We build handling equipment and sell it through regional dealers, who fit it into customers' machining lines.
They now ask for a floor-mounted six-axis robot arm that loads heavy workpieces. Its control cabinet is a separate project.

1. Volume: 300 arms a year.
2. Load: 120 kg, gripper included, centred 250 mm beyond the tool flange, at up to 2,230 mm from the base's vertical axis to the wrist centre.
3. Speed: at least 100°/s on the base, shoulder and elbow axes, and 180°/s on the three wrist axes.
4. Range: ±180° at the base. It must also reach over its own shoulder to a station behind it.
5. Repeatability: ±0.1 mm.
6. Tool side: flange to ISO 9409-1-100-6-M8, with a 10 mm air line and a 24 V gripper cable brought to the upper arm.
7. Access: with the wrist straight, it must enter a 250 mm square machine door to a depth of 600 mm, with no cables outside.
8. Safety: mechanical stops on the base, shoulder and elbow axes that hold at full load and speed. Installers must be able to narrow the base's range.
9. Supply: 400 V three-phase, through the cabinet. Axis positions must survive power-off and a battery change.
10. Environment: IP54.
11. Site: at most 750 kg, on M20 floor anchors, within 900 x 800 mm of floor. Dealers lift it with fork tines up to 150 x 60 mm, 600 mm between centres.
12. Service: a dealer's fitter must be able to change any motor on site without taking the arm apart.
13. Cost: at most 25,000 dollars to build, without the cabinet. We are machine builders. We cannot cut bevel gears, and there is no money for steel moulds or dies.

# The design

**What 120 kg at full stretch asks**

I call the axes J1 (base) to J6 (flange). The upright lower arm is 900 mm long. The wrist centre lies 1,050 mm forward of the elbow axis and 220 mm above it, which is 1,073 mm in a straight line. With the shoulder 260 mm ahead of the base axis and J2 at its 85° limit, reach is 260 + 900 x sin 85° + 1,072.8 = 2,229.4 mm.

The flange is 180 mm beyond the wrist centre, so the load hangs 430 mm beyond it. At the worst angles the load is 2.40 m from J2 and 1.50 m from J3. It asks 120 x 9.81 x 2.40 = 2.8 kN m of J2, 1.8 kN m of J3 and 0.51 kN m of J5. With the arm's own weight I estimate 5.0, 2.4 and 0.52 kN m.

**One lower arm, on one side**

A parallel link would keep the elbow's motor low, but it ties the forearm's angle to the base and spoils the reach over the shoulder. A forked lower arm would have to be wide enough for the elbow to swing through it. So there is one lower arm, wholly to one side of the forearm's path, and the elbow can turn 200° upward.

The offset twists the lower arm, but only a little: the load's 120 kg at about 0.18 m adds 0.21 kN m, or 0.72 with the hand turned sideways. I leave out a balancer, because a 7.5 kW motor can hold the arm alone.

**Wrist motors on the elbow**

A wrist motor weighs 8.4 kg. Three of them at the wrist, about 1 m further out, would add 3 x 8.4 x 9.81 x 1.0 = 250 N m at J3, less what the shafts weigh. J3 has only 100 N m to spare. Their cables would also have to enter the machine door.

So the three motors sit on the elbow and drive through two tubes and a rod, one inside the other. The wrist is 209 mm across and the forearm's front collar is 192 mm, inside the 250 mm door. No cable goes past the elbow.

**What each drive gives**

All six joints use bought cycloidal reducers. Their own main bearings carry the next link, and they stand last in each train, so the play of the gears before them is divided by 41 or more.

- J1: 2,500 N m rated and 6,250 peak. With an estimated 1,540 kg m² at full stretch, the peak reaches 108°/s in about half a second. I estimate 12.8 kN m of tilting on its 17 kN m bearing, and 15 when J2 gives its peak.
- J2: 36 N m x 193 x 0.85 = 5,900 N m, against 5,000 to hold.
- J3: 2,500 N m, set by the reducer, against 2,400.
- J4 and J5: 600 N m each, against 520.
- J6: 350 N m, enough for the load to sit 350 / (120 x 9.81) = 0.30 m off the flange's axis.

J1 and J3 share one 4.4 kW motor and the wrist axes share one 2 kW motor, so six axes need three types. That serves the cost aim and the dealers' spares.

**A full circle that still has a hard stop**

The moving dog and the block that it meets span 12° of the circle between them. A fixed block would therefore leave only ±174°. Instead, the dog under the turret pushes a trailing stop along a greased T-slot in the base. The trailing stop moves 9° either way and meets a buffer at ±183°. A limit switch cuts the drives at ±182°.

At 108°/s the arm carries ½ x 1,540 x 1.88² = 2.7 kJ. The buffer is a short steel tube that folds, and is then replaced. I estimate that friction in the slot takes a tenth of that, and that the rest uses up to 36 of the 45 mm that the tube can give, or 40 mm without the friction, with no help from the brake. That is why J1's gears have 25 and 99 teeth. With 27 and 97 on the same centres J1 would turn at 119°/s, and the tube would give 36 x (119 / 108)² = 44 mm. One millimetre in hand is too little on estimates, and a longer tube would thin the base's wall that takes the blow.

The dog fits any two neighbouring screws of the reducer's flange. A second dog narrows the range in steps of 22.5°. J2 and J3 stop against blocks of soft aluminium, 2° outside their ranges.

**Iron where weight is cheap, aluminium where it is not**

At 300 a year, with no money for dies, the large links are sand castings with 1.5° of draft. They are machined only where something fits. Welded boxes would need more labour for each arm.

Base, turret and lower arm are ductile iron. It is more than twice as stiff as aluminium and costs less, and J2 can carry it. The lower arm's waist is a box about 208 x 75 mm with walls of 12 mm or more. Under J2's estimated working peak of 8.3 kN m it bears 8.3 x 10⁶ / 286,000 = 29 MPa. A crash at J2's stop brings at most 160,000 x 216 / 286,000 = 121 MPa, about half of ductile iron's yield strength, so stiffness sizes it. Two slots in its face hold the core.

Elbow and forearm are aluminium A356, since their weight falls on J3. Wrist housing and swing body go back to iron: the swing body has only 14 mm of metal round a 160 mm bore.

**Gears that we can cut, and three pairs that we buy**

Spur gears are hobbed from 16MnCr5 and case hardened. The three mitre pairs in the wrist are bought. They stand before the reducers, so J5's pair carries only 1,500 / 43 = 35 N m at peak.

The wrist motors' wheels have 68, 63 and 58 teeth, largest toward the forearm. Each pinion then slides in past the wheels behind its own with 1 mm to spare.

**Fifteen lines through the base axis**

J1's motor stands beside the axis and drives a hollow reducer through a centre gear. A motor on the axis would save that gear, but would push the harness outside, where a full-circle loop can be caught.

The harness passes a plastic-lined 65 mm bore. Each line has at least 1.2 m free to take 180° of twist. The harness then follows the inner side of the lower arm. Air and gripper outlets sit on a bracket at the elbow.

Connectors are on the base's rear panel. Beside them, a sealed box holds two cells, each behind a diode, so one keeps the encoders alive while the other is changed.

**Building it, and changing a motor**

The J1 reducer is screwed to the turret, and its carrier to the base from below. Shoulder, lower arm and elbow follow. The forearm and its shafts are built on the bench, then the hand is added and the harness laid in.

Every motor comes out backward, sideways or upward with its pinion or input gear on its shaft. The fitter must prop the arm first, since the brake leaves with the motor, and must zero the axis afterwards. A forgotten prop would drop the arm, or the hand with its load, so every motor from J2 to J6 has an orange warning plate beside it. The plate is screwed to the casting, and stays there when the motor goes. The prop must come with the arm, and hold at least 5.0 kN m at J2, 2.4 kN m at J3, 0.52 kN m at J4 and J5, and 0.35 kN m at J6.

**Check against the brief**

1. Volume: suited by sand castings and bar work, without dies. Foundry and machining capacity for 300 a year is still to be worked out.
2. Load and reach: reach is missed by 0.6 mm, so the forearm must grow by 2 mm. The load isn't shown yet: J3 has only 4% in hand on estimated link weights. The links must be weighed, and above 2,500 N m J3 needs a larger reducer. The wrist reducers' bearings, which see about 0.9 kN m of tilting at J4, are still to be confirmed with their supplier.
3. Speed: met, with 108°/s against 100 at the slowest main axis, J1, and 210°/s against 180 at the slowest wrist axis.
4. Range: met, ±180° at the base and 200° upward at the elbow. At 180°, with the lower arm upright, the wrist is 790 mm behind the base axis.
5. Repeatability: not shown. J1's gears alone leave up to 0.12 mm of play at full reach. The reducers' lost motion must be added, then the arm tested.
6. Tool side: met, with six M8 on a 100 mm circle, a 10 mm air union and a 24 V socket.
7. Door: met by the arm and its own cables, 209 mm at the widest, and slim for about 900 mm behind the flange. The gripper's air line and cable must still run outside the forearm from the elbow on. J6's rod fills the middle of the forearm, so I ask the buyer: may these two pass the door outside?
8. Stops: present on all three axes, their strength to be tested. J1's tube needs a drop test. A crash at J2 puts about 35 kN m on J1's bearing, twice its rating. The supplier must allow this, or J2's blocks must be longer and softer. The forearm is heat treated to T6, to survive a crash at J3. The turret's stop lugs may yield slightly in their corners and must be inspected after a crash. The second dog, which narrows the base's range, comes in the box with its pin and screws. The wrist axes end by the controller's limits alone.
9. Supply and positions: met, with 400 V motors and two cells, either of which keeps the turn counts.
10. IP54: to be tested. Gaskets, O-rings and lip seals close most joints, but the J1 reducer's seat on the base and the lower arm's two caps are metal on metal. All three get a bead of flange sealant at assembly.
11. Site: about 665 kg, an estimate to be weighed. The floor space is 802 x 691 mm, met if the cabinet's plugs and cables are chosen to fit the 109 mm left behind. The fork pockets open 184 x 84 mm at 602 mm centres, met, but their strength needs a test lift. Eight M20 anchors stay reachable beside them.
12. Motor change: missed until the arm can be propped. Every motor comes out with the arm in one piece, but the prop has still to be worked out: where it takes hold of the arm and the hand, what it stands on, and in which poses it serves.
13. Cost: not costed. Quotes and shop hours must be summed against 25,000 dollars. Three motor types, iron castings and bought mitre gears serve it.

One more risk lies in the castings. The turret's corner beside the cable well and the lower arm's flanks freeze late, so the first castings must be sectioned there. If porous, they need chills or feeders.

The prop is not yet in the model that follows. The arm cannot be released without it.

design.py (build123d, millimetres) builds the pieces and their assembly, and ends with product, the parts list, where each made piece names the folder of its shop programs. Its other words: bodies: what moves as one, the first standing still; joins: how the copies of a body hold; joints: a tree, each at 0 in the pose drawn; stops: copies that meet at the end of a range; loops: pins that close a linkage; couples: gears, screws, belts and cables; followers: pushed along until they touch; cables: drawn only; order: each copy with the way it comes from, and how far; show: about six seconds of the product at work; stands: false if it is held, hung or bolted down; mounted: what a wall, door or bench holds; yearly: how many are made in a year; spec: the ratings, loads, sizes and flows of such a product; drives: what moves each axis; tools: tool points with their payload. Part 1 of 5:

FILE: design.py
"""Six-axis handling robot, 120 kg payload, 2230 mm reach."""

import functools
import math
from typing import NamedTuple

from build123d import *


# ---------------------------------------------------------------- axes
SHOULDER_X, SHOULDER_Z = 260, 540
ARM_LENGTH = 900
ELBOW_RISE = 220
FOREARM_LENGTH = 1050
HAND_LENGTH = 180
LOAD_CENTRE = 250  # of gripper and part, beyond the flange
SHOULDER = Vector(SHOULDER_X, 0, SHOULDER_Z)
ELBOW = SHOULDER + (0, 0, ARM_LENGTH)
WRIST = ELBOW + (FOREARM_LENGTH, 0, ELBOW_RISE)

# ---------------------------------------------------------------- shop standards
DRAFT = 1.5  # degrees, on all castings
STOCK = 3  # left on cast faces that are machined
LEAD = 0.8  # lead-in chamfer
SLIP = 0.03  # play of pilots and keyed hubs, h7 in H7; it comes off the shaft
KEY_PLAY = 0.01  # of a key in its hub
PRESS = 0.04  # interference of a pin or cup that nothing else holds
BEARING_FIT = 0.01  # interference of a bearing's tight ring: m5 on a shaft, N7 in a bore. Its other ring slides in; bearings under 20 bore have C3 clearance
END_PLAY = 0.05
# Spur teeth are hobbed thin by a share of the module, and run as hardened. Of the 0.25 at J1 (0.2 at the wrist's motors), hardening takes up to 0.11 (0.07),
# centres within 0.08 take 0.06 and run-out 0.03, so that 0.04 to 0.28 is left: under 0.3 arcmin behind the reducer. The wrist's short train needs less.
THINNED, SHORT_THINNED, BEVEL_BACKLASH = 0.05, 0.03, 0.03  # the last in mm, off each bevel tooth
SHIM = 0.5  # DIN 988, picked in steps of 0.05, behind each bevel gear. One that a ring holds has a second at its toe; the two add up to 1, so that it is set within 0.4 either way and stays tight
END_SHIM = (20, 28, 1)  # DIN 988, under each outer bearing in the gear cover; picked from 0.5 to 1.7, with the swing body screwed on, to leave its shaft 0.05 to 0.1 of end play
PITCH = {3: 0.5, 4: 0.7, 5: 0.8, 6: 1, 8: 1.25, 10: 1.5, 12: 1.75, 16: 2}
TAP_DRILL = {3: 2.5, 4: 3.3, 5: 4.2, 6: 5, 8: 6.8, 10: 8.5, 12: 10.2, 16: 14}
CLEARANCE = {3: 3.4, 4: 4.5, 5: 5.5, 6: 6.6, 8: 9, 10: 11, 12: 13.5, 16: 17.5, 20: 22}
COUNTERBORE = {4: 8, 5: 9.5, 6: 11, 8: 14, 10: 17.5, 12: 20, 16: 26}
CAP_HEAD = {3: (5.5, 2.5), 4: (7, 3), 5: (8.5, 4), 6: (10, 5), 8: (13, 6), 10: (16, 8), 12: (18, 10), 16: (24, 14)}  # ISO 4762: head, key
CORD, GLAND_WIDTH, TURNED_GLAND, GLAND_DEPTH = 2.4, 3.175, 3, 2  # an O-ring and its groove, milled or turned: squeezed 17 %
FINE_CORD, FINE_GLAND = 1.5, (2, 1.2)  # the same on the wrist's faces: squeezed 20 %
SQUEEZED = 0.8  # what is left of a flat gasket's thickness
WAYS = {"+X": (1, 0, 0), "-X": (-1, 0, 0), "+Y": (0, 1, 0), "-Y": (0, -1, 0), "+Z": (0, 0, 1), "-Z": (0, 0, -1)}


def facing(way, x=0, y=0, z=0):
    """A plane through a point that looks along way. Its x is +X, or +Z on a plane that looks along X."""
    return Plane((x, y, z), x_dir=WAYS["+Z" if "X" in way else "+X"], z_dir=WAYS[way])


def polar(radius, angle):
    return radius * math.cos(math.radians(angle)), radius * math.sin(math.radians(angle))


def ring_of(count, radius, start=None):
    """Evenly spaced points; they straddle the x axis unless start is given."""
    return [polar(radius, (180 / count if start is None else start) + k * 360 / count) for k in range(count)]


def radial(radius, angle, z, on=Plane.XY):
    """A plane that looks outward from a cylinder about the normal of on."""
    u, v = polar(1, angle)
    return Plane(on.from_local_coords((radius * u, radius * v, z)), x_dir=on.z_dir, z_dir=on.x_dir * u + on.y_dir * v)


def mirrored(*points):
    """The points and their images across both axes."""
    return sorted({(a * u, b * v) for u, v in points for a in (1, -1) for b in (1, -1)})


class Holes(NamedTuple):
    """Holes of one size in a face. kind: "drill", "ream" or "tap"; sink: diameter and depth of a counterbore; fine: a fine thread's pitch."""
    face: Plane
    at: list
    d: float
    depth: float
    kind: str = "drill"
    through: bool = True
    sink: tuple = (0, 0)
    fine: float = 0

    @property
    def pitch(self):
        return self.fine or PITCH.get(self.d, 0)

    @property
    def tap_drill(self):
        return self.d - self.fine if self.fine else TAP_DRILL.get(self.d, 0)

    @property
    def drilled(self):
        """How deep the drill's full diameter goes."""
        return self.depth + (0 if self.through else {"tap": 2.5 * self.pitch, "ream": 1, "drill": 0}[self.kind])

    def places(self, lift=0):
        """Where the screws' heads bear."""
        return [self.face.location * Pos(u, v, lift - self.sink[1]) for u, v in self.at]


def tapped(face, at, size, depth, through=False):
    return Holes(face, at, size, depth, "tap", through)


def clear(face, at, size, depth, sunk=0):
    return Holes(face, at, CLEARANCE[size], depth, sink=(COUNTERBORE[size], sunk) if sunk else (0, 0))


def port(face, at, depth, through=True, sunk=0):
    """The thread of a grease plug; in a sloping face the plug goes in a little further."""
    return Holes(face, at, GREASE_PLUG[0], depth, "tap", through, (GREASE_PLUG[0], sunk), GREASE_PITCH)


def zero_hole(face):
    """Each axis has two, one in each of its links. The two pins of the mastering gauge enter them only at the axis's zero"""
    return Holes(face, [(0, 0)], *ZERO_HOLE, "ream", False)


class Dowel(NamedTuple):
    """A diamond pin on the x axis of a joint's face, which clocks it. Its shank is pressed into the one piece, its head slides into the other."""
    x: float
    d: float
    length: float

    def tight(self, face):
        return Holes(face, [(self.x, 0)], self.d - 0.02, self.length / 2, "ream", False)

    def sliding(self, face):
        return Holes(face, [(self.x, 0)], self.d, self.length / 2 + 1, "ream", False)


class Seat(NamedTuple):
    """A machined round recess with a lead-in at its mouth."""
    face: Plane
    d: float
    depth: float
    lead: float = LEAD


class Key(NamedTuple):
    """A parallel key, DIN 6885: width, height, depth in the shaft, length."""
    w: float
    h: float
    sunk: float
    length: float

    def top(self, shaft_d):
        return shaft_d / 2 - self.sunk + self.h


class Clip(NamedTuple):
    """A circlip, DIN 471: shaft, groove, thickness, and the widths of its back and its lugs."""
    d: float
    groove: float
    t: float
    back: float
    lug: float

    @property
    def width(self):
        return {1: 1.1, 1.2: 1.3, 1.5: 1.6, 1.75: 1.85, 2: 2.15}[self.t]


class Bearing(NamedTuple):
    bore: float
    outside: float
    width: float

    @property
    def corner(self):
        return 0.3 if self.bore < 20 else 0.6

    @property
    def balls(self):
        """Radius of the balls' circle, and of a ball."""
        return (self.bore + self.outside) / 4, 0.14 * (self.outside - self.bore)


class Gear(NamedTuple):
    module: float
    teeth: int
    width: float
    thinned: float = THINNED

    @property
    def backlash(self):
        """What is taken off each tooth."""
        return self.thinned * self.module

    @property
    def r(self):
        return self.module * self.teeth / 2

    @property
    def tip(self):
        return self.r + self.module


class Motor(NamedTuple):
    """A flanged servo motor: z = 0 on the flange, the shaft along +z, the sockets toward +y."""
    frame: float
    body: float  # flange to the end of the brake
    cap: float  # encoder behind the brake
    pilot: float
    circle: float
    screw: int
    flange: float
    shaft: float
    reach: float
    key: Key
    end_screw: int
    sockets: tuple  # power and encoder, behind the flange

    @property
    def bolts(self):
        return ring_of(4, self.circle / 2)

    @property
    def ring(self):
        """Bore of the O-ring under the flange."""
        return round(self.pilot + 6)


class Reducer(NamedTuple):
    """A cycloidal reducer: z = 0 on the carrier's face, +z toward the back. Radii, and heights from that face."""
    ratio: float
    carrier_r: float
    body_r: float
    flange_r: float
    pilot_r: float
    nose: float
    flange: tuple
    back: float
    length: float
    input_r: float
    case_bolts: list
    case_screw: int
    sunk: float
    carrier_bolts: list
    carrier_screw: int
    grip: float  # depth of the carrier's threads, or the height of the heads of screws that pass through it
    dowel: Dowel
    face_ring: float = 0  # bore of the O-ring in the carrier's face


# ---------------------------------------------------------------- bought units, all
KEY_4, KEY_6, KEY_8, LOW_KEY = Key(4, 4, 2.5, 20), Key(6, 6, 3.5, 16), Key(8, 5, 3.1, 16), Key(6, 4, 2.5, 16)
CLIP_12, CLIP_15, CLIP_20 = Clip(12, 11.5, 1, 1.8, 3.3), Clip(15, 14.3, 1, 2.2, 3.6), Clip(20, 19, 1.2, 2.6, 4)
CLIP_32, CLIP_40, CLIP_50 = Clip(32, 30.3, 1.5, 3.6, 5.2), Clip(40, 37.5, 1.75, 4.4, 6), Clip(50, 47, 2, 5.1, 6.9)
SHIMS = {12: 18, 15: 21, 20: 28, 35: 45, 40: 50}  # bore and outside
B6001, B6201, B6901, B6802 = Bearing(12, 28, 8), Bearing(12, 32, 10), Bearing(12, 24, 6), Bearing(15, 24, 5)
B6907, B6908, B6910, B6813, B6820 = Bearing(35, 55, 10), Bearing(40, 62, 12), Bearing(50, 72, 12), Bearing(65, 85, 10), Bearing(100, 125, 13)
NEEDLES = Bearing(35, 42, 16)
NEEDLES_SEAT = NEEDLES.outside - PRESS  # R6, as a drawn cup needs in a thin wall
SLEEVE_SEAL, EAR_SEAL, END_CAP = Bearing(80, 100, 10), Bearing(65, 90, 8), Bearing(0, 72, 6.5)
ROOT_SEAL, NECK_SEAL, TUBE_SEAL, ROD_SEAL = Bearing(55, 68, 8), Bearing(38, 65, 8), Bearing(35, 42, 4), Bearing(16, 24, 3)
SEAL_LEAD = 20  # degrees, wherever a shaft enters a lip seal
MOTOR_PILOT, MOTOR_SHOULDER, SOCKET_HEIGHT = 4, 8, 20
AXIS_MOTOR = Motor(176, 170, 35, 114.3, 200, 12, 18, 35, 70, Key(10, 8, 5, 50), 12, (100, 150))
SHOULDER_MOTOR = AXIS_MOTOR._replace(body=200, cap=36, sockets=(130, 180))
WRIST_MOTOR = Motor(130, 172, 20, 110, 145, 8, 12, 22, 55, Key(8, 7, 4, 36), 8, (40, 152))
DOWEL, SMALL_DOWEL = (8, 20), (6, 12)
DIAMOND_PLAY, DIAMOND_LAND, DIAMOND_RELIEF = 0.06, 1.5, 0.5  # a diamond pin's head: under size, width of its two lands, and how far its sides stand back
# J1's carrier and case are the two steps under the turret, and its flange is flush with the turret's ring.
R1 = Reducer(42, 156, 185, 210, 182, 19, (47, 72), 90, 92, 55, ring_of(16, 197), 12, 13, ring_of(12, 105), 16, 28, Dowel(105, *DOWEL))
R2 = Reducer(193, 137, 154, 176, 154, 10, (70, 95), 125, 135, 28, ring_of(24, 165), 12, 0, ring_of(16, 100), 16, 28, Dowel(100, *DOWEL))
R3 = Reducer(145, 95, 114, 136, 114, 8, (20, 38), 88, 88, 28, ring_of(16, 125), 10, 11, ring_of(16, 72), 12, 23, Dowel(72, *DOWEL))
R4 = Reducer(41, 72, 82, 96, 80, 2, (29, 52), 74, 78, 31, ring_of(12, 88.5), 6, 7, ring_of(10, 61), 8, 54, Dowel(61, *SMALL_DOWEL), 135)
R5 = Reducer(43, 62, 80, 94, 78, 4, (26, 44), 56, 51, 14, ring_of(12, 87), 6, 0, mirrored(polar(43, 48), polar(43, 76)), 10, 41, Dowel(-43, *SMALL_DOWEL), 100)
R6 = Reducer(57, 54, 67, 80, 67, 2, (16, 38), 46, 41, 12, ring_of(12, 73.5), 6, 7, ring_of(12, 40), 6, 13, Dowel(-47, *SMALL_DOWEL), 60)
REDUCERS = [R1, R2, R3, R4, R5, R6]
PILOT = 5  # length of the small pilots
INPUT_END, INPUT_SCREW_ROOM = 15.5, 22  # where the input gears of J2 and J3 end, and the hole in the carrier for their screws
R1_SPIGOT, R4_RECESS, R5_SPIGOT, R6_RECESS = 140, 76, 66, 40
GREASE_PLUG, GREASE_PITCH, PLUG_WELL = (10, 8), 1, (12, 6)  # a taper plug to DIN 906: thread and length; radius and depth of the cast well in a motor's face
ZERO_HOLE = (6, 8)
BULKHEAD, BULKHEAD_HOLE, BULKHEAD_NUT, BULKHEAD_ENDS = (20, 1.5), 20.5, (24, 4), (-20, 14)  # air unions and the gripper's socket: thread, hole, nut, ends from the flange

# The harness's lines, by axis (0: power and brake, 1: encoder) or by use: diameter, and place in the bundle
BUNDLE_R = 13.5
LANES = {(1, 0): (13, (8, 27)), (1, 1): (7, (21, 20)), (2, 0): (13, (-8, 27)), (2, 1): (7, (-21, 20)), (3, 0): (13, (0, 0)),
         **{line: (d, polar(BUNDLE_R, angle)) for line, d, angle in (((4, 0), 10, 0), ((4, 1), 7, 38), ((5, 0), 10, 76), ((5, 1), 7, 114), ((6, 0), 10, 152), ((6, 1), 7, 190),
                                                                     ("air", 10, 228), ((3, 1), 7, 266), ("signals", 8, 300), ("earth", 4, 328))}}

# ---------------------------------------------------------------- base
FOOT, FOOT_CORNER, FOOT_TOP = 610, 30, 24
PAD, PAD_HEIGHT = 125, 8
PADS = mirrored(((FOOT - PAD) / 2 - 1,) * 2)
CONE_R, CONE_TOP_R, CONE_TOP = 300, 215, 170
DECK_R, DECK_TOP, DECK = 174, 198, 26
BASE_WALL = 14
LEDGE_Y, LEDGE_Z, LEDGE_STEP = 200, 60, 209  # the ledge is machined from LEDGE_STEP outward
BOX_BACK, BOX_HALF, BOX_TOP, BOX_STEP = -345, 138, 176, -262
PANEL_Z, PANEL, PANEL_OPENING = 97, (256, 140), (220, 104)
PANEL_BOSS = (PANEL[1] + 8, PANEL[0] + 6, 8)
PANEL_T, GASKET_T, BOX_ROOM = 4.76, 2, 128  # the room behind the panel is so high
PANEL_BOLTS = mirrored((61, 118), (61, 0))
FORK_BAR = (396, 90, 20)
FORK_BAR_Y = 249
FORK_BOLTS = [(-70, -16), (0, -4), (70, -16)]
POCKET, POCKET_WALL, POCKET_CORNER = (94, 200, 100), 8, 12  # hollow section to EN 10210
POCKET_AT = (172, 301)
FLOOR_HOLES = clear(facing("+Z", z=FOOT_TOP), mirrored((270, 208), (270, 270)), 20, FOOT_TOP)  # M20 anchors, all open to the sky beside the fork pockets
FLOOR_DOWELS = Holes(facing("+Z", z=FOOT_TOP), [(212, 272), (-212, -272)], 16, FOOT_TOP, "ream")
DECK_BORE = Seat(facing("+Z", z=DECK_TOP), R1_SPIGOT, DECK)
DECK_UNDERSIDE = Seat(facing("-Z", z=DECK_TOP - DECK - STOCK), 244, STOCK, 0)
DECK_HOLES = clear(facing("-Z", z=DECK_TOP - DECK), R1.carrier_bolts, R1.carrier_screw, DECK)
LEDGE_TAPS = tapped(facing("+Z", z=LEDGE_Z), [(x, side * (FORK_BAR_Y + y)) for side in (1, -1) for x, y in FORK_BOLTS], 12, 20)
PANEL_TAPS = tapped(facing("-X", BOX_BACK, 0, PANEL_Z), PANEL_BOLTS, 6, 12)
FORK_HOLES = clear(facing("+Z", z=FORK_BAR[2]), FORK_BOLTS, 12, FORK_BAR[2])
DECK_DOWEL = R1.dowel.tight(DECK_BORE.face)
BASE_ZERO = zero_hole(radial(DECK_R + 3, 90, DECK_TOP - DECK / 2))
DRAIN_R, DRAIN_ANGLE, DRAIN_D, DRAIN_RING = 85, 60, 7, 10  # J1's grease leaves through the carrier, an O-ring and the deck
DRAIN_PORT = port(radial(DECK_R + 3, DRAIN_ANGLE, DECK_TOP - DECK / 2), [(0, 0)], 13, False, 3)
DRAIN_WAYS = [Holes(DRAIN_PORT.face, [(0, 0)], DRAIN_D, DECK_R + 5 - DRAIN_R, through=False), Holes(DECK_BORE.face, [polar(DRAIN_R, DRAIN_ANGLE)], DRAIN_D, DECK / 2 - 1, through=False)]
# J1's stop. A fixed block would cut its full circle short, so a dog under the J1 reducer's flange meets a trailing stop, which slides in a greased T-slot
# in the base. The dog takes it along, from either side, until it meets a buffer just outside the range: a steel tube that folds in a crash, and is then replaced
J1_RANGE, J1_OVERRUN, BOX_STEP_TOP = (-180, 180), 3, DECK_TOP - 2
TRACK_ANGLE, TRACK_R, TRACK_FLOOR = 157.5, 198, 170  # the slot's middle
TRACK, TRACK_THROAT, TRACK_PLAY = (40, 14), 26, 0.4  # width and height under the lips; the width between them; the trailing stop's play
LIP_ANGLE, TRACK_CORNER = 16.5, 6  # where the lips end, and the buffers' pockets begin
TRACK_BOSS = [(-234, 100), (-50, 100), (-50, 215, 30), (-119, 215)]  # it carries the slot on past the connector box
TRACK_RIB, TRACK_RIB_ARC, TRACK_RIB_BACK = (170, 240, 148), (105, 120), -210  # under the slot: radii and underside; where it begins, and its angle; x before the brackets
# The two teeth have sloping flanks, so that the blow presses the trailing stop onto its floor and the dog onto its seat
TOOTH_WIDTH, TOOTH_SLOPE, TOOTH_FILLET, TOOTH_Z, TOOTH_OVERLAP = 24, 20, 3, 208.5, 17
DOG_TOOTH, TRAILER_TOOTH = 3.5, 2.5  # half angles at TOOTH_Z
TRAILER_ANGLE, TRAILER_BODY, TRAILER_CORNER = 8, 27, 3  # half angle of its body, height under the tooth
TRAILER_TRAVEL = DOG_TOOTH + TRAILER_TOOTH + J1_OVERRUN
# The dog's two bosses stand in the counterbores of two of the reducer's screws, and take the shear. It fits any two neighbours,
# so that it and a second dog narrow the range in steps of 22.5 degrees: the adjustable stops of ISO 10218-1
DOG_Z, DOG_ANGLE, DOG_FOOT, DOG_CORNER, DOG_BOSS = DECK_TOP + R1.flange[0], 15, 14, 5, (COUNTERBORE[R1.case_screw] - 0.2, R1.sunk - 1)
DOG_HOLES = clear(facing("+Z", z=DOG_FOOT), [R1.case_bolts[0], R1.case_bolts[-1]], R1.case_screw, DOG_FOOT + DOG_BOSS[1])
J1_BUFFER, J1_BUFFER_WALL, J1_BUFFER_CORNER, J1_BUFFER_BOLT = (78, 25), 3, 6, [(27, 0)]  # length and side of a hollow section to EN 10219; its holes start the first fold
J1_BUFFER_ANGLE = math.degrees(math.asin(J1_BUFFER[0] / 2 / TRACK_R))  # half of what it spans
J1_BUFFER_HOLES = clear(facing("+Z", z=J1_BUFFER[1]), J1_BUFFER_BOLT, 6, J1_BUFFER[1], J1_BUFFER[1] - J1_BUFFER_WALL)
TRACK_FACE = Plane(Rot(0, 0, TRACK_ANGLE) * Pos(0, 0, TRACK_FLOOR))
POCKET_MIDDLE = TRAILER_TRAVEL + TRAILER_ANGLE + J1_BUFFER_ANGLE
J1_BUFFER_TAPS = [tapped(Plane(TRACK_FACE.location * Rot(0, 0, side * POCKET_MIDDLE) * Pos(polar(TRACK_R, J1_BUFFER_ANGLE)[0], 0) * Rot(0, 0, side * 90)), J1_BUFFER_BOLT, 6, 12) for side in (-1, 1)]
# J1's limit switch lies on the connector box, its lever upright outside the T-slot. A pin stands out of the dog and
# pushes the lever over, from either side: 14 degrees at the end of the range, and 30, where the contacts open, 2 degrees beyond it
TRIP_R, TRIP_DROP, TRIP_PIN = 218, 10, (8, 30, 14)  # the lever's radius; the pin's place under the flange; its diameter, length, and what stands out
TRIP_HOLE = Holes(radial(TRACK_R + TOOTH_WIDTH / 2, 0, TRIP_DROP), [(0, 0)], TRIP_PIN[0] - 0.02, TRIP_PIN[1] - TRIP_PIN[2], "ream", False)
SWITCH_BODY, SWITCH_AT, SWITCH_HEAD = (30, 60, 16), (28, 18), (22, 25)  # its middle from the lever; the head's width and height
SWITCH_SHAFT, SWITCH_HUB, SWITCH_LEVER, SWITCH_OUTLET = (6, 14), (12, 8), (4, 33), (10, 6, 38)  # diameter and height, width or length; where the cable leaves
SWITCH_SEAT = Plane(Rot(0, 0, TRACK_ANGLE) * Pos(TRIP_R, 0, BOX_STEP_TOP))
SWITCH_TAPS = tapped(SWITCH_SEAT, [(SWITCH_AT[0] + side * 10, 22) for side in (1, -1)], 4, 11)
SWITCH_GLAND_TAP = Holes(facing("+Z", -304, 100, BOX_TOP), [(0, 0)], 12, BOX_TOP - PANEL_Z - BOX_ROOM / 2, "tap", fine=1.5)
BOTTOM_R, BOTTOM_T, BOTTOM_BOLTS = 301, 1.52, ring_of(16, 293)  # the cover that closes the base from below
BOTTOM_SEAT = Seat(facing("-Z"), 2 * BOTTOM_R + 2, PAD_HEIGHT + 2, 0)
BOTTOM_TAPS = tapped(BOTTOM_SEAT.face.offset(-BOTTOM_SEAT.depth), BOTTOM_BOLTS, 4, 9)
BOTTOM_OPENING_R = CONE_R - BASE_WALL - 2

# Connector panel: its x points up, its z away from the base. Han 24 B and 16 B inlets: place, flange, cut-out, holes
POWER_INLET = ((26, -53), (43, 140), (35, 112), (32, 130))
SIGNAL_INLET = ((-26, -66), (43, 113), (35, 86), (32, 103))
INLET_HEIGHT, INLET_DEPTH = 28, 22
BOARD, BOARD_T, BOARD_AT, BOARD_BOLTS = (80, 56), 1.6, (0, 77), mirrored((36, 24))
CELL_ROWS, CELL_PEG = (18, 0), (23.24, 6, 2.64)  # two Keystone 2460 holders: where their pegs stand, and the holes
BATTERY_BOX, BATTERY_ROOM, BATTERY_AT, BATTERY_BOLTS = (116, 96, 12, 29), (90, 86, 8, 26), (0, 66), mirrored((51.5, 24))  # length, width, corner, height
BATTERY_CHAMFER, BATTERY_GASKET_T, GLAND_AT, GLAND_HOLE = 1, 1.5, (0, 35), 12.5
STANDOFF, STANDOFF_HOLE = 10, 4.2
AIR_AT, EARTH_AT = (-14, 4), (-41, 4)
EARTH_WASHER, SEALING_WASHER = (6.4, 11, 0.7), (4.3, 9, 0.8)


def inlet_bolts(inlet):
    (u, v), _, _, (along, across) = inlet
    return [(u + a, v + b) for a, b in mirrored((along / 2, across / 2))]


PANEL_HOLES = clear(facing("+Z", z=PANEL_T), PANEL_BOLTS, 6, PANEL_T)
INLET_TAPS = tapped(facing("+Z", z=PANEL_T), inlet_bolts(POWER_INLET) + inlet_bolts(SIGNAL_INLET), 4, PANEL_T, True)
STANDOFF_HOLES = Holes(facing("+Z", z=PANEL_T), [(BOARD_AT[0] + u, BOARD_AT[1] + v) for u, v in BOARD_BOLTS], STANDOFF_HOLE, PANEL_T, "ream")
BATTERY_TAPS = tapped(facing("+Z", *BATTERY_AT, PANEL_T), BATTERY_BOLTS, 4, PANEL_T, True)
BATTERY_HOLES = clear(facing("+Z", z=BATTERY_BOX[3]), BATTERY_BOLTS, 4, BATTERY_BOX[3])
LEAD_HOLE = Holes(facing("+Z", z=PANEL_T), [GLAND_AT], GLAND_HOLE, PANEL_T)
AIR_HOLE = Holes(facing("+Z", z=PANEL_T), [AIR_AT], BULKHEAD_HOLE, PANEL_T)
EARTH_HOLE = clear(facing("+Z", z=PANEL_T), [EARTH_AT], 6, PANEL_T)

# ---------------------------------------------------------------- J1 drive
CENTRE_WHEEL, J1_PINION = Gear(2.5, 99, 22), Gear(2.5, 25, 26)
J1_MOTOR_Y, J1_MOTOR_Z = CENTRE_WHEEL.r + J1_PINION.r, 395
CENTRE_WHEEL_Z, CENTRE_BORE, CENTRE_PILOT, CENTRE_HUB = 304, 84, 100, (106, 41)
CENTRE_BOLTS = clear(facing("+Z", z=CENTRE_WHEEL.width), ring_of(6, 62), 8, CENTRE_WHEEL.width)
CENTRE_WINDOWS = Holes(facing("+Z", z=CENTRE_WHEEL.width), ring_of(12, 92), 25, CENTRE_WHEEL.width)
CENTRE_BEARING_Z = CENTRE_WHEEL_Z + CENTRE_HUB[1]
SLEEVE_BORE, SLEEVE_FLANGE, SLEEVE_LENGTH = 70, (112, 8), 190
SLEEVE_Z, SLEEVE_RING_Z = DECK_TOP - PILOT - SLEEVE_FLANGE[1], 22
SLEEVE_HOLES = clear(facing("-Z"), ring_of(4, 49), 5, SLEEVE_FLANGE[1])
SLEEVE_NOSE = 75.5  # where its lead-in for the seal begins, to DIN 3760
# The harness twists in a plastic liner, which hangs by its lip on the sleeve's nose: bore; lip; play and interference, and the length that is tight; how far it stands out below
LINER_BORE, LINER_LIP, LINER_FIT, LINER_TAIL = 65, (74, 2), (0.3, 0.1, 20), 5

# Harness bracket: a foot on z = 0 that runs toward -y, and a shelf with the grommet that stands up from it
BRACKET_T, BRACKET_WIDTH, BRACKET_FOOT, BRACKET_SHELF, BRACKET_BEND, BRACKET_CORNER = 4.76, 62, 38, 86, 6, 12
BRACKET_BOLTS, BRACKET_EYE, BRACKET_SLIT = [(-11, -27), (11, -27)], (46, 54), 16  # the cables are laid in through the slit, with their plugs on
# The elbow's bracket reaches out past the motors, and its eye looks along J3: reach, length of the flange, place of the eye, places of the gripper's outlets
REACH, REACH_FLANGE, REACH_EYE, OUTLETS = 250, 76, 44, (34, 64)
GROMMET, GROMMET_NECK, TIE = (38, 56, 2), (44, 10), (7.6, 1.8)  # bore, lip and its thickness; the slit neck that a cable tie draws onto the cables


def bracket_taps(place):
    return tapped(place, BRACKET_BOLTS, 6, 13)


def under_roof(x, y):
    return Plane((x, y, PANEL_Z + BOX_ROOM / 2), x_dir=WAYS["+Y"], z_dir=WAYS["-Z"])


BASE_BRACKET_TAPS = [bracket_taps(under_roof(-215, y)) for y in (-72, -6)]  # motor cables and encoder cables
BASE_EARTH_TAP = tapped(under_roof(-238, 70), [(0, 0)], 6, 12)


# ---------------------------------------------------------------- turret
RING_R, RING_BOTTOM, RING_TOP, DOME = 210, DECK_TOP + R1.flange[1], 364, (150, 388, 394)
RING_WALL, RING_FLANGE = 14, 30
PINION_POCKET = (J1_PINION.tip + 4, CENTRE_WHEEL_Z - 6, CENTRE_WHEEL_Z + 30)  # in the ring's flange: radius, floor, top
DRUM_R, DRUM_NEAR, DRUM_FAR = 195, -68, 36
DRUM_PAD, DRUM_PAD_Y = (4, 44), (-34, 6)  # the flat on the drum's front: how far it stands out, its height; its two ends
STRUT = [(-192, 366), (-48, 556), 122]  # foot, a point on its back, and the angle at which it meets the drum
WINDOW = [(-112, 428, 10), (66, 428, 14), (66, 500, 14), (-44, 500, 20)]
SCOOP_R = 222
UPRIGHT_WALL = 18
UPRIGHT_ROOMS = [[(-172, 350), (-140, 411, 8), (-66, 411, 8), (-66, 390, 8), (-88, 374), (-88, 350)],
                 [(88, 350), (88, 374), (80, 386, 8), (80, 462, 3), (103, 427, 80), (137, 391, 80), (179, 365, 80), (232, 349, 3), (180, 338)]]
CABLE_WELL, STRUT_HOLE, STRUT_HOSE = 76, (70, -16), (40, 520, 120)  # both pass a motor plug beside the other cables; the hose that lines the hole: bore, foot, length
WELL_SEAL, WELL_LANES = (80, 403, 20), (-11, 1.2)  # the seal round the cables: diameter, foot, height; y of the bundle in it, and how far its lanes are spread
TAP_BOSS = (14, 363)  # under the J1 motor's inner threads: radius, underside
MOTOR_PAD = (196, 62, J1_MOTOR_Y + 93, 354)  # width at its root, where its machined face begins and ends, underside
J2_FACE, J2_MOTOR_Y, J2_MOTOR_RECESS = -130, DRUM_FAR - STOCK, 256
# J2's stops: two blocks of soft aluminium, one on each side of a lug on the arm's back, meet the turret's lugs face on, 2 degrees outside the range.
# At full speed and stretch a block takes 2.5 kJ by crushing 25 mm, at up to 160 kN, and is then replaced. The lugs' roots then bear 130 MPa, bending and shear together
J2_RANGE, J3_RANGE, OVERRUN = (-60, 85), (-200, 80), 2
SHOULDER_BUFFER, BUFFER_BEVEL = (56, 24, 26), 5  # along the blow, along the arm, and high; its lower edges clear the lug's fillet
ARM_LUG, ARM_LUG_AT, ARM_LUG_PAD = (56, 52, 29), (-32, 216), -101  # sizes as the block's; x and z from the J2 axis; y of the pad under the blocks
STOP_LUG, STOP_LUG_Y, LUG_FILLET = (64, 50), -98, 6  # on the turret: along the blow and along the arm; its tip
STOP_EAR = [(186, -16), (246, -31, 4), (248, -90, 24), (205, -114, 30), (150, -116)]  # from the J2 axis: it carries the front lug, and is flush with it outside


def on_shoulder(way, y):
    return facing(way, SHOULDER_X, y, SHOULDER_Z)


def stop_lug_face(end):
    """The tip of the turret's lug at an end of J2's range (0 or 1), with x and y as the arm's x and z lie there."""
    side = 2 * end - 1
    across = ARM_LUG_AT[0] + side * (ARM_LUG[0] / 2 + SHOULDER_BUFFER[0] + STOP_LUG[0] / 2)
    return Plane(on_shoulder("-Y", STOP_LUG_Y).location * Rot(0, 0, -J2_RANGE[end] - side * OVERRUN) * Pos(across, ARM_LUG_AT[1]))


TURRET_PILOT = Seat(facing("-Z", z=RING_BOTTOM), 2 * R1.pilot_r, RING_FLANGE)
TURRET_BEARING = Seat(facing("-Z", z=CENTRE_BEARING_Z), B6820.outside, B6820.width + 1)
TURRET_BOSS = Seat(TURRET_BEARING.face.offset(STOCK), 170, STOCK, 0)
TURRET_SEAL = Seat(TURRET_BEARING.face.offset(-TURRET_BEARING.depth), SLEEVE_SEAL.outside, SLEEVE_SEAL.width + 1)
TURRET_WELL = Seat(TURRET_SEAL.face.offset(-TURRET_SEAL.depth), SLEEVE_SEAL.bore + 4, 8, 0)
TURRET_TAPS = tapped(facing("-Z", z=RING_BOTTOM), R1.case_bolts, R1.case_screw, 21)
J1_MOTOR_FACE = facing("+Z", 0, J1_MOTOR_Y, J1_MOTOR_Z)
J1_PINION_BORE = Seat(J1_MOTOR_FACE, 76, 50, 0)
DRUM_MOUTH = Seat(on_shoulder("-Y", DRUM_NEAR), 2 * R2.flange_r + 10, J2_FACE + R2.flange[1] - DRUM_NEAR)
DRUM_PILOT = Seat(on_shoulder("-Y", J2_FACE + R2.flange[1]), 2 * R2.pilot_r, R2.back - R2.flange[1] + 2)
DRUM_TAPS = tapped(DRUM_PILOT.face, R2.case_bolts, R2.case_screw, 23)
J2_MOTOR_FACE = on_shoulder("+Y", J2_MOTOR_Y)
DRUM_BACK = Seat(on_shoulder("+Y", DRUM_FAR), J2_MOTOR_RECESS, DRUM_FAR - J2_MOTOR_Y, 0)
J2_WALL = 25  # behind the reducer
DRUM_TOOLING = [Holes(on_shoulder("-Y", DRUM_NEAR), [polar(radius, angle)], CLEARANCE[8], DRUM_FAR - DRUM_NEAR) for radius, angle in ((196, 146), (208, 158))]  # for the milling fixture
TURRET_GREASE = [port(radial(RING_R, angle, 335), [(0, 0)], RING_WALL + 2) for angle in (-95, -85)]
DRUM_GREASE = port(J2_MOTOR_FACE.offset(-PLUG_WELL[1]), [(0, 106), (0, -106)], J2_WALL - PLUG_WELL[1] + 1)
ZERO_ANGLE = -60  # of J2's holes
TURRET_ZEROS = [zero_hole(radial(RING_R, 90, RING_BOTTOM + 16)), zero_hole(radial(DRUM_R - 0.5, ZERO_ANGLE, 20, on_shoulder("-Y", 0)))]


def motor_seat(face, motor, depth, pilot=MOTOR_PILOT + 2):
    """Pilot, O-ring groove and threads for a motor's flange. The threads are blind, as they lie outside the O-ring."""
    return Seat(face, motor.pilot, pilot), (face, (motor.ring + CORD) / 2), tapped(face, motor.bolts, motor.screw, depth)


J1_MOTOR_SEAT = motor_seat(J1_MOTOR_FACE, AXIS_MOTOR, 20)
TOOLING_HOLES = Holes(J1_MOTOR_FACE, [(-42, 75), (42, 75)], 6.8, J1_MOTOR_Z - MOTOR_PAD[3])  # for the milling fixture
TOOLING_SINKS = Holes(J1_MOTOR_FACE, TOOLING_HOLES.at, 20, 7, through=False)
J2_MOTOR_SEAT = motor_seat(J2_MOTOR_FACE, SHOULDER_MOTOR, 15, J2_WALL + 1)

# ---------------------------------------------------------------- lower arm, from the J2 axis
ARM_FACE, ARM_PARTING, ARM_HUB_BACK, ARM_BACK = -215, -160, -78, -140
# y, and how far the outline lies inside its widest at the shoulder, the waist and the elbow
ARM_LEVELS = [(ARM_FACE, 21, 15, 23), (-211, 16, 8.5, 17.5), (-201, 10.5, 4, 11), (-183, 4.5, 1.5, 4.5), (ARM_PARTING, 0, 0, 0)]
ARM_HUB_R, ARM_HEAD_R = 181, 133
ARM_FLANK = [(147, 140), (124, 245), (109, 380), (104, 520), (107, 660), (118, 790)]  # half width, height
ARM_TANGENTS = (24, -9)  # where the flanks leave the hub and meet the head
ARM_BACK_LINE = [(167, ARM_HUB_BACK, 5), (197, -110, 15), (420, ARM_BACK, 900)]  # radius from the J2 axis, y and blend
ARM_EDGE, ARM_WALL, ARM_ROOM, ARM_ROOM_CLEAR = 12, 12, (110, 800), (176, 131)  # its ends, and how far it keeps from each axis
ARM_SLOT, ARM_SLOTS = (178, 30), (355, 591)
ARM_PAD, ARM_BRACKET, ARM_EARTH = (-30, -124), 360, 425  # x and y of the pads on the back; heights of the bracket and the earth point
HUB_DISH, HEAD_DISH = (136, 128, 44), (99, 93, 22)  # radius at the face and at the floor, depth
CAP_T = 3.04
HUB_CAP_R, HEAD_CAP_R = 125, 91
J3_FACE = -158
ARM_RIB = (ARM_LUG[1], -158)  # inside the back, behind the J2 lug: thickness, y of its edge
# J3's stops: the lug on the elbow meets one of two blocks of soft aluminium that lie against a boss on the arm; a block takes 1.1 kJ by crushing about 12 mm.
ELBOW_LUG = (143, 196, 19, 48, -136)  # radii, angles, y
ELBOW_BUFFER, ELBOW_BUFFER_R = (32, 70, 18), 183  # along the blow, radially, and high; its middle from the J3 axis
BUFFER_GAP, BUFFER_GRIP = 0.5, 11  # between a block and the foot of its drafted lug; under its screws' heads


def on_arm(way, y, z=0):
    return facing(way, 0, y, z)


def elbow_buffer_face(end):
    """Where a block lies on the arm's back at an end of J3's range (0 or 1): y points to the J3 axis."""
    side = 2 * end - 1
    angle = ELBOW_LUG[3 - end] - J3_RANGE[end] - side * OVERRUN
    return Plane(on_arm("+Y", ARM_BACK, ARM_LENGTH).location * Rot(0, 0, 90 - angle) * Pos(side * ELBOW_BUFFER[0] / 2, -ELBOW_BUFFER_R))


HUB_CAP_SEAT = Seat(on_arm("-Y", ARM_FACE + HUB_DISH[2]), 2 * HUB_CAP_R + 1, CAP_T + STOCK, 0)
HEAD_CAP_SEAT = Seat(on_arm("-Y", ARM_FACE + HEAD_DISH[2], ARM_LENGTH), 2 * HEAD_CAP_R + 1, CAP_T + STOCK, 0)
HUB_FLOOR, HEAD_FLOOR = (s.face.offset(-s.depth) for s in (HUB_CAP_SEAT, HEAD_CAP_SEAT))
HUB_HOLES = clear(HUB_FLOOR, R2.carrier_bolts, R2.carrier_screw, J2_FACE - HUB_FLOOR.origin.Y, 17)
HEAD_HOLES = clear(HEAD_FLOOR, R3.carrier_bolts, R3.carrier_screw, J3_FACE - HEAD_FLOOR.origin.Y, 13)
HUB_CAP_TAPS = tapped(HUB_FLOOR, ring_of(4, 114, 0), 4, 10)
HEAD_CAP_TAPS = tapped(HEAD_FLOOR, ring_of(4, 83, 0), 4, 10)
HUB_PILOT = Seat(on_arm("+Y", J2_FACE + R2.nose - 2), 2 * R2.carrier_r, R2.nose - 2)
HEAD_PILOT = Seat(on_arm("+Y", J3_FACE + R3.nose - 2, ARM_LENGTH), 2 * R3.carrier_r, R3.nose - 2)
HUB_GLANDS = [(seat.face.offset(-seat.depth), (AXIS_MOTOR.ring + CORD) / 2) for seat in (HUB_PILOT, HEAD_PILOT)]  # inside the carriers' screws
HUB_POCKET, HEAD_POCKET, PILOT_RIM = R2.body_r + 5, R3.body_r + 4, 8
RELIEF_R, RELIEF = 50, 1.5  # the middle of each hub is cast below its machined faces
ARM_GREASE = [port(holes.face.offset(-RELIEF), [(-38, 0), (38, 0)], holes.depth - 2 * RELIEF) for holes in (HUB_HOLES, HEAD_HOLES)]
GATE_PAD = (38, 22)  # under the hub, where the runner is cut off
ARM_BRACKET_TAPS = bracket_taps(facing("+Y", *ARM_PAD, ARM_BRACKET))
ARM_EARTH_TAP = tapped(facing("+Y", *ARM_PAD, ARM_EARTH), [(0, 0)], 6, 12)
ARM_DOWELS = [reducer.dowel.tight(seat.face.offset(-seat.depth)) for reducer, seat in ((R2, HUB_PILOT), (R3, HEAD_PILOT))]
ARM_ZEROS = [zero_hole(radial(ARM_HUB_R - 1.2, ZERO_ANGLE, 112, on_arm("-Y", 0))), zero_hole(radial(ARM_HEAD_R - 0.5, 180, 168, on_arm("-Y", 0, ARM_LENGTH)))]
SHOULDER_BUFFER_TAPS = [tapped(facing("+Y", ARM_LUG_AT[0] + side * (ARM_LUG[0] + SHOULDER_BUFFER[0]) / 2, ARM_LUG_PAD, ARM_LUG_AT[1]), [(0, 0)], 6, 12) for side in (-1, 1)]
ELBOW_BUFFER_TAPS = [tapped(elbow_buffer_face(end), [(0, -22), (0, 22)], 6, ARM_WALL + 1, True) for end in (0, 1)]
ARM_M8 = tapped(on_arm("-Y", ARM_FACE), [(x, z) for x in (-42, 42) for z in (215, 470, 725)], 8, ARM_WALL + 1, True)
ARM_M12 = tapped(on_arm("-Y", ARM_FACE), [(-94, 212), (94, 212), (-74, 745), (74, 745)], 12, ARM_WALL + 1, True)

# ---------------------------------------------------------------- elbow, from the J3 axis
ELBOW_R, ELBOW_NEAR, ELBOW_FAR = 138, -118, -36
CASE_BACK, CASE_FRONT, CASE_TOP, CASE_BOTTOM, CASE_HALF = 158, 270, 350, 93, 120
CASE_CORNER, CASE_FILLET = 24, 34
CHIN = [(CASE_FRONT, 39), (112, -120)]
CHIN_FAR, CHIN_BOTTOM = 20, -40
CHIN_POCKET = [(176, 78, 8), (254, 78, 8), (254, 45, 8), (186, -24, 4), (176, -24, 4)]
MOTOR_WALL = (155, 180)  # x of the motors' face and of the pads' front
MOTOR_PADS = [(134, -135, 10), (137, 0), (134, 135, 10), (-129, 137, 10), (-132, 0), (-1, 0), (2, -135, 10)]  # up and across from the forearm's axis
CHEEK_ROOM, ELBOW_WALL = [(190, -20), (100, -110), (60, -110), (60, 122), (132, 122), (161, 150), (161, 78), (190, 78)], 16
GEAR_ROOM, LOBE_R = (177, 262), 39  # the least radius of a lobe
BOSS_R, BOSS_FRONT = 125, 300
TOP_PAD = (214, 28, 93, 11, 372)  # x, length, outer and inner y, top
# The wheels grow toward the forearm, so that each motor's pinion passes the wheels before its own without touching them
WHEEL_WIDTH, STAGE_TEETH, STAGE_MODULE = 18, 95, 2
WHEELS = {axis: Gear(STAGE_MODULE, teeth, WHEEL_WIDTH) for axis, teeth in ((4, 68), (5, 63), (6, 58))}
PINIONS = {axis: Gear(STAGE_MODULE, STAGE_TEETH - wheel.teeth, WHEEL_WIDTH + 2) for axis, wheel in WHEELS.items()}
MOTOR_CIRCLE_R = STAGE_MODULE * STAGE_TEETH / 2
WRIST_MOTOR_ANGLES = {4: -132, 5: -44, 6: 44}  # from straight up toward -y
WHEEL_X = {4: 230, 5: 204, 6: 180}
ROOT_SPIGOT, ROOT_BOLTS, ROOT_DOWEL = 144, ring_of(12, 110), Dowel(-110, *DOWEL)


def on_forearm(way, x):
    return facing(way, x, 0, ELBOW_RISE)


def wrist_motor_face(axis):
    up, across = polar(MOTOR_CIRCLE_R, WRIST_MOTOR_ANGLES[axis])
    return facing("-X", MOTOR_WALL[0], -across, ELBOW_RISE + up)


J3_SEAT = facing("-Y", y=J3_FACE + R3.flange[1])
ELBOW_PILOT = Seat(J3_SEAT, 2 * R3.pilot_r, R3.back - R3.flange[1] + 2)
ELBOW_TAPS = tapped(J3_SEAT, R3.case_bolts, R3.case_screw, 21)
J3_MOTOR_FACE, J3_WALL = facing("+Y", y=ELBOW_FAR), 31
J3_MOTOR_SEAT = motor_seat(J3_MOTOR_FACE, AXIS_MOTOR, 20, J3_WALL + 1)
J3_GREASE = port(J3_MOTOR_FACE.offset(-PLUG_WELL[1]), [(0, -100), (0, 100)], J3_WALL - PLUG_WELL[1] + 1)
J3_GREASE_POCKETS = Holes(facing("-Y", y=ELBOW_FAR - J3_WALL), J3_GREASE.at, 16, 8, through=False)  # behind the reducer
ELBOW_BRACKET_TAPS = bracket_taps(Plane((-120, ELBOW_FAR, 32), x_dir=WAYS["-X"], z_dir=WAYS["+Y"]))

ELBOW_ZERO = zero_hole(radial(ELBOW_R - 2, 180, 82, facing("-Y")))
WRIST_MOTOR_SEATS = [motor_seat(wrist_motor_face(axis), WRIST_MOTOR, 15) for axis in (4, 5, 6)]
PINION_BORES = [Seat(wrist_motor_face(axis), max(72, 2 * PINIONS[axis].tip + 2), GEAR_ROOM[0] - MOTOR_WALL[0] + 1, 0) for axis in (4, 5, 6)]
ROOT_BORE = Seat(on_forearm("+X", BOSS_FRONT), ROOT_SPIGOT, BOSS_FRONT - GEAR_ROOM[1] + 1)
ROOT_TAPS = tapped(ROOT_BORE.face, ROOT_BOLTS, 10, 23)
ELBOW_DOWEL = ROOT_DOWEL.tight(ROOT_BORE.face)
ROD_SEAT = Seat(on_forearm("+X", GEAR_ROOM[0]), B6001.outside, 10)
TOP_TAPS = tapped(facing("+Z", TOP_PAD[0], 0, TOP_PAD[4]), [(0, y) for y in (-77, -27, 27, 77)], 12, 20)
CASE_GREASE = [port(facing("-Y", 225, ELBOW_NEAR, 300), [(0, 0)], 18), port(on_forearm("-X", CASE_BACK), [(-44, -20), (-20, -44)], GEAR_ROOM[0] - CASE_BACK)]
# Warning plates, on the castings beside the motors of J2 (on the turret) to J6: length, width, thickness
WARNING_PLATE, WARNING_BOLTS = (60, 30, 1), [(-25, 0), (25, 0)]
WARNING_FACES = {2: Plane((SHOULDER_X + 160, DRUM_FAR, SHOULDER_Z), x_dir=WAYS["+Z"], z_dir=WAYS["+Y"]), 3: Plane((112, ELBOW_FAR, 0), x_dir=WAYS["+Z"], z_dir=WAYS["+Y"]),
                 4: facing("+Y", 215, CASE_HALF, 140), 5: facing("+Y", 215, CASE_HALF, 288), 6: facing("-Y", 215, ELBOW_NEAR, 240)}
WARNING_TAPS = {axis: tapped(face, WARNING_BOLTS, 3, 6) for axis, face in WARNING_FACES.items()}
WARNING_HOLES = clear(facing("+Z", z=WARNING_PLATE[2]), WARNING_BOLTS, 3, WARNING_PLATE[2])

# ---------------------------------------------------------------- forearm, along its z from the elbow's boss
J4_FACE = -194  # from the wrist centre
ROOT_FLANGE, ROOT_CONE, ROOT_NOSE = 20, (70, 95), (48, -32)
TUBE_R, TUBE_WALL = 57.5, 10
RIBS, RIB = 12, (88, 130, 12)  # radius at the flange, end, thickness
BELL_FLARE, BELL_BACK = 412, 452
FOREARM_END = FOREARM_LENGTH + J4_FACE - R4.flange[1] - BOSS_FRONT
BELL_DEPTH = R4.back - R4.flange[1] + 2
ROOT_BEARING_Z, ROOT_FLOAT, ROOT_SEAL_Z, ROOT_THROAT = -26, 1, -9, 62  # the bearing floats in its seat: the J4 reducer locates the tube
ROOT_HOLES = clear(facing("+Z", z=ROOT_FLANGE), ROOT_BOLTS, 10, ROOT_FLANGE)
BELL_TAPS = tapped(facing("+Z", z=FOREARM_END), R4.case_bolts, R4.case_screw, 16)
ROOT_DOWEL_HOLE = Holes(ROOT_HOLES.face, [(ROOT_DOWEL.x, 0)], ROOT_DOWEL.d, ROOT_FLANGE, "ream")
BELL_ZERO = zero_hole(radial(R4.flange_r, 180, FOREARM_END - 16))

# ---------------------------------------------------------------- wrist, from its centre
WRIST_FLANGE, NECK_R, NECK_ROOT = (74, 22), 40, (52, -160, -125)
HEAD_R, HEAD_NEAR, HEAD_FAR, HEAD_FRONT = 54, -42, 46, 40
NECK_CORE, HEAD_CORE, HEAD_ROOM_BACK = 22, 34, -42
SIDE_X = 84  # the side shaft
EAR_R, EAR_IN, EAR_OUT, EAR_END = 61, -44, -69, (95, 114, 42)
BRIDGE_R, BEVEL_ROOM_R = 27, 21.5
HOOP_IN, HOOP_OUT = 48, HEAD_FAR + R5.flange[0]
FLANGE_D, FLANGE_T = 125, 12
J6_FACE = HAND_LENGTH - FLANGE_T
NOSE_FRONT, NOSE_BACK = J6_FACE - R6.flange[1], (112, 96, 58)
COVER_T, COVER_CHAMFER, COVER_POCKET = 28, 2, (44, 24.5, 16)
COVER_BOLTS = [(x, side * z) for x, z in ((-47, 26), (20, 54), (88, 54)) for side in (1, -1)]
COVER_DOWELS, COVER_DOWEL = [(54, 52), (-20, -50)], (5, 16)  # a round pin, and a diamond pin that is relieved toward it
HOOD_T, HOOD_FLOOR = 22, 8

# Gears and shafts of the wrist. Lengths along a bevel's shaft count from the apex of its cone
LARGE_BEVEL, SMALL_BEVEL, SPUR = Gear(2.5, 24, 10), Gear(2, 18, 8), Gear(2, 21, 12, SHORT_THINNED)
LARGE_TOE, SMALL_TOE = 25, 13.5
TUBE_BEVEL_HUB, INPUT_BEVEL_HUB, SMALL_HUB, HUB_CHAMFER = (50, 63), (34, 45), (23, 36), 2.5  # diameter, and where the shim behind it ends
SHAFT_NOSE, TUBE_NOSE = 3, 4.4  # beyond the gear that a circlip holds
SPUR_AT, OUTER_BEARING = 71, 85  # each spur gear runs between two bearings, the outer one in the gear cover
EAR_BEARING_AT = 54
TRUNNION_PILOT, TRUNNION_IN, TRUNNION_LIP, TRUNNION_FLANGE, TRUNNION_RING = 40, 34, 27, 70, 55
IDLER_BEARING_AT, IDLER_LIP, IDLER_COLLAR, IDLER_STUB, IDLER_FLANGE = 73, 24, 17, 28, (32, 1.5)
J4_TUBE, J5_TUBE, ROD_NECK = (56, 40), (35, 21), 14.8
# The J5 tube steps up from its wheel's seat to the needles' raceway, the neck seal's track and the neck bearing's journal. Each is reached from the rear,
# over smaller diameters only, and each lip rides up a cone. The neck seal lies behind its bearing and ring, and goes in last.
# The J5 tube ends in its bevel's hub, so that the teeth stand on a full rim. The rod's front bearing sits in that bevel and locates the rod; the other two float in the tube.
TUBE_BEVEL_THROAT, TUBE_END, STEADY_AT = 25, SMALL_HUB[1] + B6001.width, 85
J4_SOCKET = (100, 30)  # end of the reducer's input shaft, depth of its socket
SPIGOT_X, NECK_RING_ROOM = J4_FACE - PILOT + 1, 6  # the wrist housing's rear end; between the neck's seal and bearing
NECK_BEARING_X = SPIGOT_X + NECK_SEAL.width + NECK_RING_ROOM

NECK_SEAL_SEAT = Seat(facing("-X", SPIGOT_X), NECK_SEAL.outside, NECK_SEAL.width)
REAR_SEAT = Seat(NECK_SEAL_SEAT.face.offset(-NECK_SEAL_SEAT.depth), B6908.outside, NECK_RING_ROOM + B6908.width, 0.5)
REAR_RELIEF = Seat(REAR_SEAT.face.offset(-REAR_SEAT.depth), 53, 2, 0)  # before the inner ring
WRIST_TAPS = tapped(facing("-X", J4_FACE), R4.carrier_bolts, R4.carrier_screw, 13)
FRONT_FLAT = Seat(facing("+X", HEAD_R), 76, HEAD_R - HEAD_FRONT, 0)
CAP_SEAT = Seat(facing("+X", HEAD_FRONT), END_CAP.outside, END_CAP.width)
FRONT_SEAT = Seat(facing("+X", HEAD_ROOM_BACK + 2), B6907.outside, TUBE_BEVEL_HUB[1] + B6907.width + HEAD_ROOM_BACK + 2, 0)
HEAD_BORE = Seat(facing("+Y", y=HEAD_FAR), R5_SPIGOT, 40)
HEAD_TAPS = tapped(HEAD_BORE.face, R5.carrier_bolts, R5.carrier_screw, 16.5)
TRUNNION_BORE = Seat(facing("-Y", y=HEAD_NEAR), TRUNNION_PILOT, 16)
TRUNNION_BOLTS, TRUNNION_GLAND = ring_of(4, 24.5), (TRUNNION_BORE.face, (TRUNNION_RING + FINE_CORD) / 2)
TRUNNION_TAPS = tapped(TRUNNION_BORE.face, TRUNNION_BOLTS, 4, 16, True)
TRUNNION_HOLES = clear(facing("+Z", z=-EAR_OUT), TRUNNION_BOLTS, 4, HEAD_NEAR - EAR_OUT, 4)
WRIST_DOWELS = [R4.dowel.tight(WRIST_TAPS.face), R5.dowel.tight(HEAD_BORE.face)]
WRIST_ZEROS = [zero_hole(radial(WRIST_FLANGE[0], 180, J4_FACE + 10, facing("+X"))), zero_hole(radial(HEAD_R, 90, 12, facing("+Y")))]
HEAD_GREASE = [port(radial(HEAD_R, angle, -14, facing("+Y")), [(0, 0)], HEAD_R - 27) for angle in (90, -90)]  # inlet and outlet

EAR_FACE = facing("-Y", y=EAR_OUT)
EAR_BORE = Seat(EAR_FACE, B6813.outside, EAR_IN - EAR_OUT)  # straight through: the bearing floats, and the J5 reducer locates the swing body
EAR_SEAL_BORE = Seat(facing("+Y", y=EAR_IN), EAR_SEAL.outside, EAR_BEARING_AT + EAR_IN - 0.5, 1.5)
SIDE_BORE = Seat(facing("-Y", SIDE_X, EAR_OUT), B6201.outside, -EAR_OUT - SMALL_HUB[1], 0.5)
SIDE_THROAT = Seat(SIDE_BORE.face, TRUNNION_LIP, -EAR_OUT - TRUNNION_IN + 1, 0)
EAR_TAPS = tapped(EAR_FACE, COVER_BOLTS, 5, 12)
EAR_DOWELS = Holes(EAR_FACE, COVER_DOWELS, 4.98, 8, "ream", False)
HOOP_BORE = Seat(facing("+Y", y=HOOP_OUT), 2 * R5.body_r, HOOP_OUT - HEAD_FAR + 1)
HOOP_TAPS = tapped(HOOP_BORE.face, R5.case_bolts, R5.case_screw, 15)
HOOP_DRAINS = Holes(HOOP_BORE.face, R5.case_bolts[2:10], TAP_DRILL[R5.case_screw], HOOP_OUT - HOOP_IN)  # the rear threads are drilled through
NOSE_BORE = Seat(facing("+X", NOSE_FRONT), 2 * R6.pilot_r, R6.back - R6.flange[1] + 1)
NOSE_TAPS = tapped(NOSE_BORE.face, R6.case_bolts, R6.case_screw, 12)
NOSE_SLOPE = Vector(NOSE_BACK[0] - NOSE_BACK[1], 0, R6.flange_r - NOSE_BACK[2])
NOSE_PORT = Plane(Vector(NOSE_BACK[1], 0, NOSE_BACK[2]) + 0.4 * NOSE_SLOPE, x_dir=WAYS["+Y"], z_dir=NOSE_SLOPE.cross(Vector(WAYS["+Y"])))
NOSE_GREASE = [port(Plane(Rot(turn, 0, 0) * NOSE_PORT.location), [(0, 0)], 20, sunk=1) for turn in (0, 180)]  # inlet and outlet
NOSE_ZERO_ANGLE = -120
SWING_ZEROS = [zero_hole(radial(R5.flange_r, 90, HOOP_OUT - 12, facing("+Y"))), zero_hole(radial(R6.flange_r, NOSE_ZERO_ANGLE, NOSE_FRONT - 12, facing("+X")))]

COVER_FACE = facing("+Z", z=COVER_T)
COVER_HOLES = clear(COVER_FACE, COVER_BOLTS, 5, COVER_T, 7)
COVER_DOWEL_HOLES = Holes(facing("-Z"), [(u, -v) for u, v in COVER_DOWELS], 5, 9, "ream", False)
IDLER_SEAT = Seat(facing("-Z", SIDE_X / 2, 0, COVER_POCKET[2]), IDLER_STUB, COVER_T - COVER_POCKET[2], 0)
COVER_RING = 2.5  # the O-ring runs so far outside the pocket
COVER_SEATS = [Seat(facing("-Z", x, 0, COVER_POCKET[2]), B6001.outside, OUTER_BEARING + B6001.width + END_PLAY + END_SHIM[2] + EAR_OUT - COVER_POCKET[2], 0.5) for x in (0, SIDE_X)]
COVER_GREASE = port(COVER_FACE, [(-30, 12), (63, -21)], COVER_T - COVER_POCKET[2])  # inlet and outlet
HOOD_HOLES = clear(facing("+Z", z=HOOD_T), R5.case_bolts, R5.case_screw, HOOD_T, 8)
HOOD_GREASE = port(HOOD_HOLES.face, R5.carrier_bolts[:1], HOOD_FLOOR)  # over a hole in the reducer's back; the grease leaves by the head

# Tool flange to ISO 9409-1-100-6-M8
FLANGE_FACE, FLANGE_RECESS = facing("+Z", z=FLANGE_T), (63, 6)
FLANGE_TAPS = tapped(FLANGE_FACE, ring_of(6, 50, 30), 8, FLANGE_T, True)
FLANGE_DOWEL = Holes(FLANGE_FACE, [(50, 0)], 8, FLANGE_T, "ream")
FLANGE_HOLES = clear(FLANGE_FACE, R6.carrier_bolts, R6.carrier_screw, FLANGE_T, 7)
FLANGE_PIN = R6.dowel.tight(FLANGE_FACE)._replace(depth=FLANGE_T, through=True)
FLANGE_ZERO = zero_hole(radial(FLANGE_D / 2, NOSE_ZERO_ANGLE, FLANGE_T / 2))

# Where the three shafts begin and end, from the J3 axis
J4_SHOULDER_X = FOREARM_LENGTH + J4_FACE - J4_SOCKET[0]  # it stops on the mouth of the reducer's socket
J4_TUBE_X = (WHEEL_X[4] - 6, J4_SHOULDER_X + J4_SOCKET[1] - 2)
J5_TUBE_X = (WHEEL_X[5] - TUBE_NOSE, FOREARM_LENGTH - TUBE_END)
J6_ROD_X = (GEAR_ROOM[0] - B6001.width - 1, FOREARM_LENGTH - SMALL_TOE + SHAFT_NOSE)
ROOT_BEARING_X = BOSS_FRONT + ROOT_BEARING_Z
RACEWAY_X = WHEEL_X[5] + WHEEL_WIDTH + 3  # where the J5 tube's rear cone begins
TUBE_SEAL_X = RACEWAY_X + 5
NEEDLES_X = TUBE_SEAL_X + TUBE_SEAL.width + 0.5  # they carry the J5 tube next to its wheel
ROD_BEARING_X = WHEEL_X[6] + WHEEL_WIDTH + 4
ROD_SEALS_X = (ROD_BEARING_X + B6901.width + 3, FOREARM_LENGTH - STEADY_AT - B6802.width - 3)  # where their lips look out
WHEEL_BORE = {4: B6910.bore, 5: CLIP_32.d, 6: B6901.bore}
WHEEL_KEY = {4: KEY_8, 5: LOW_KEY, 6: KEY_4}
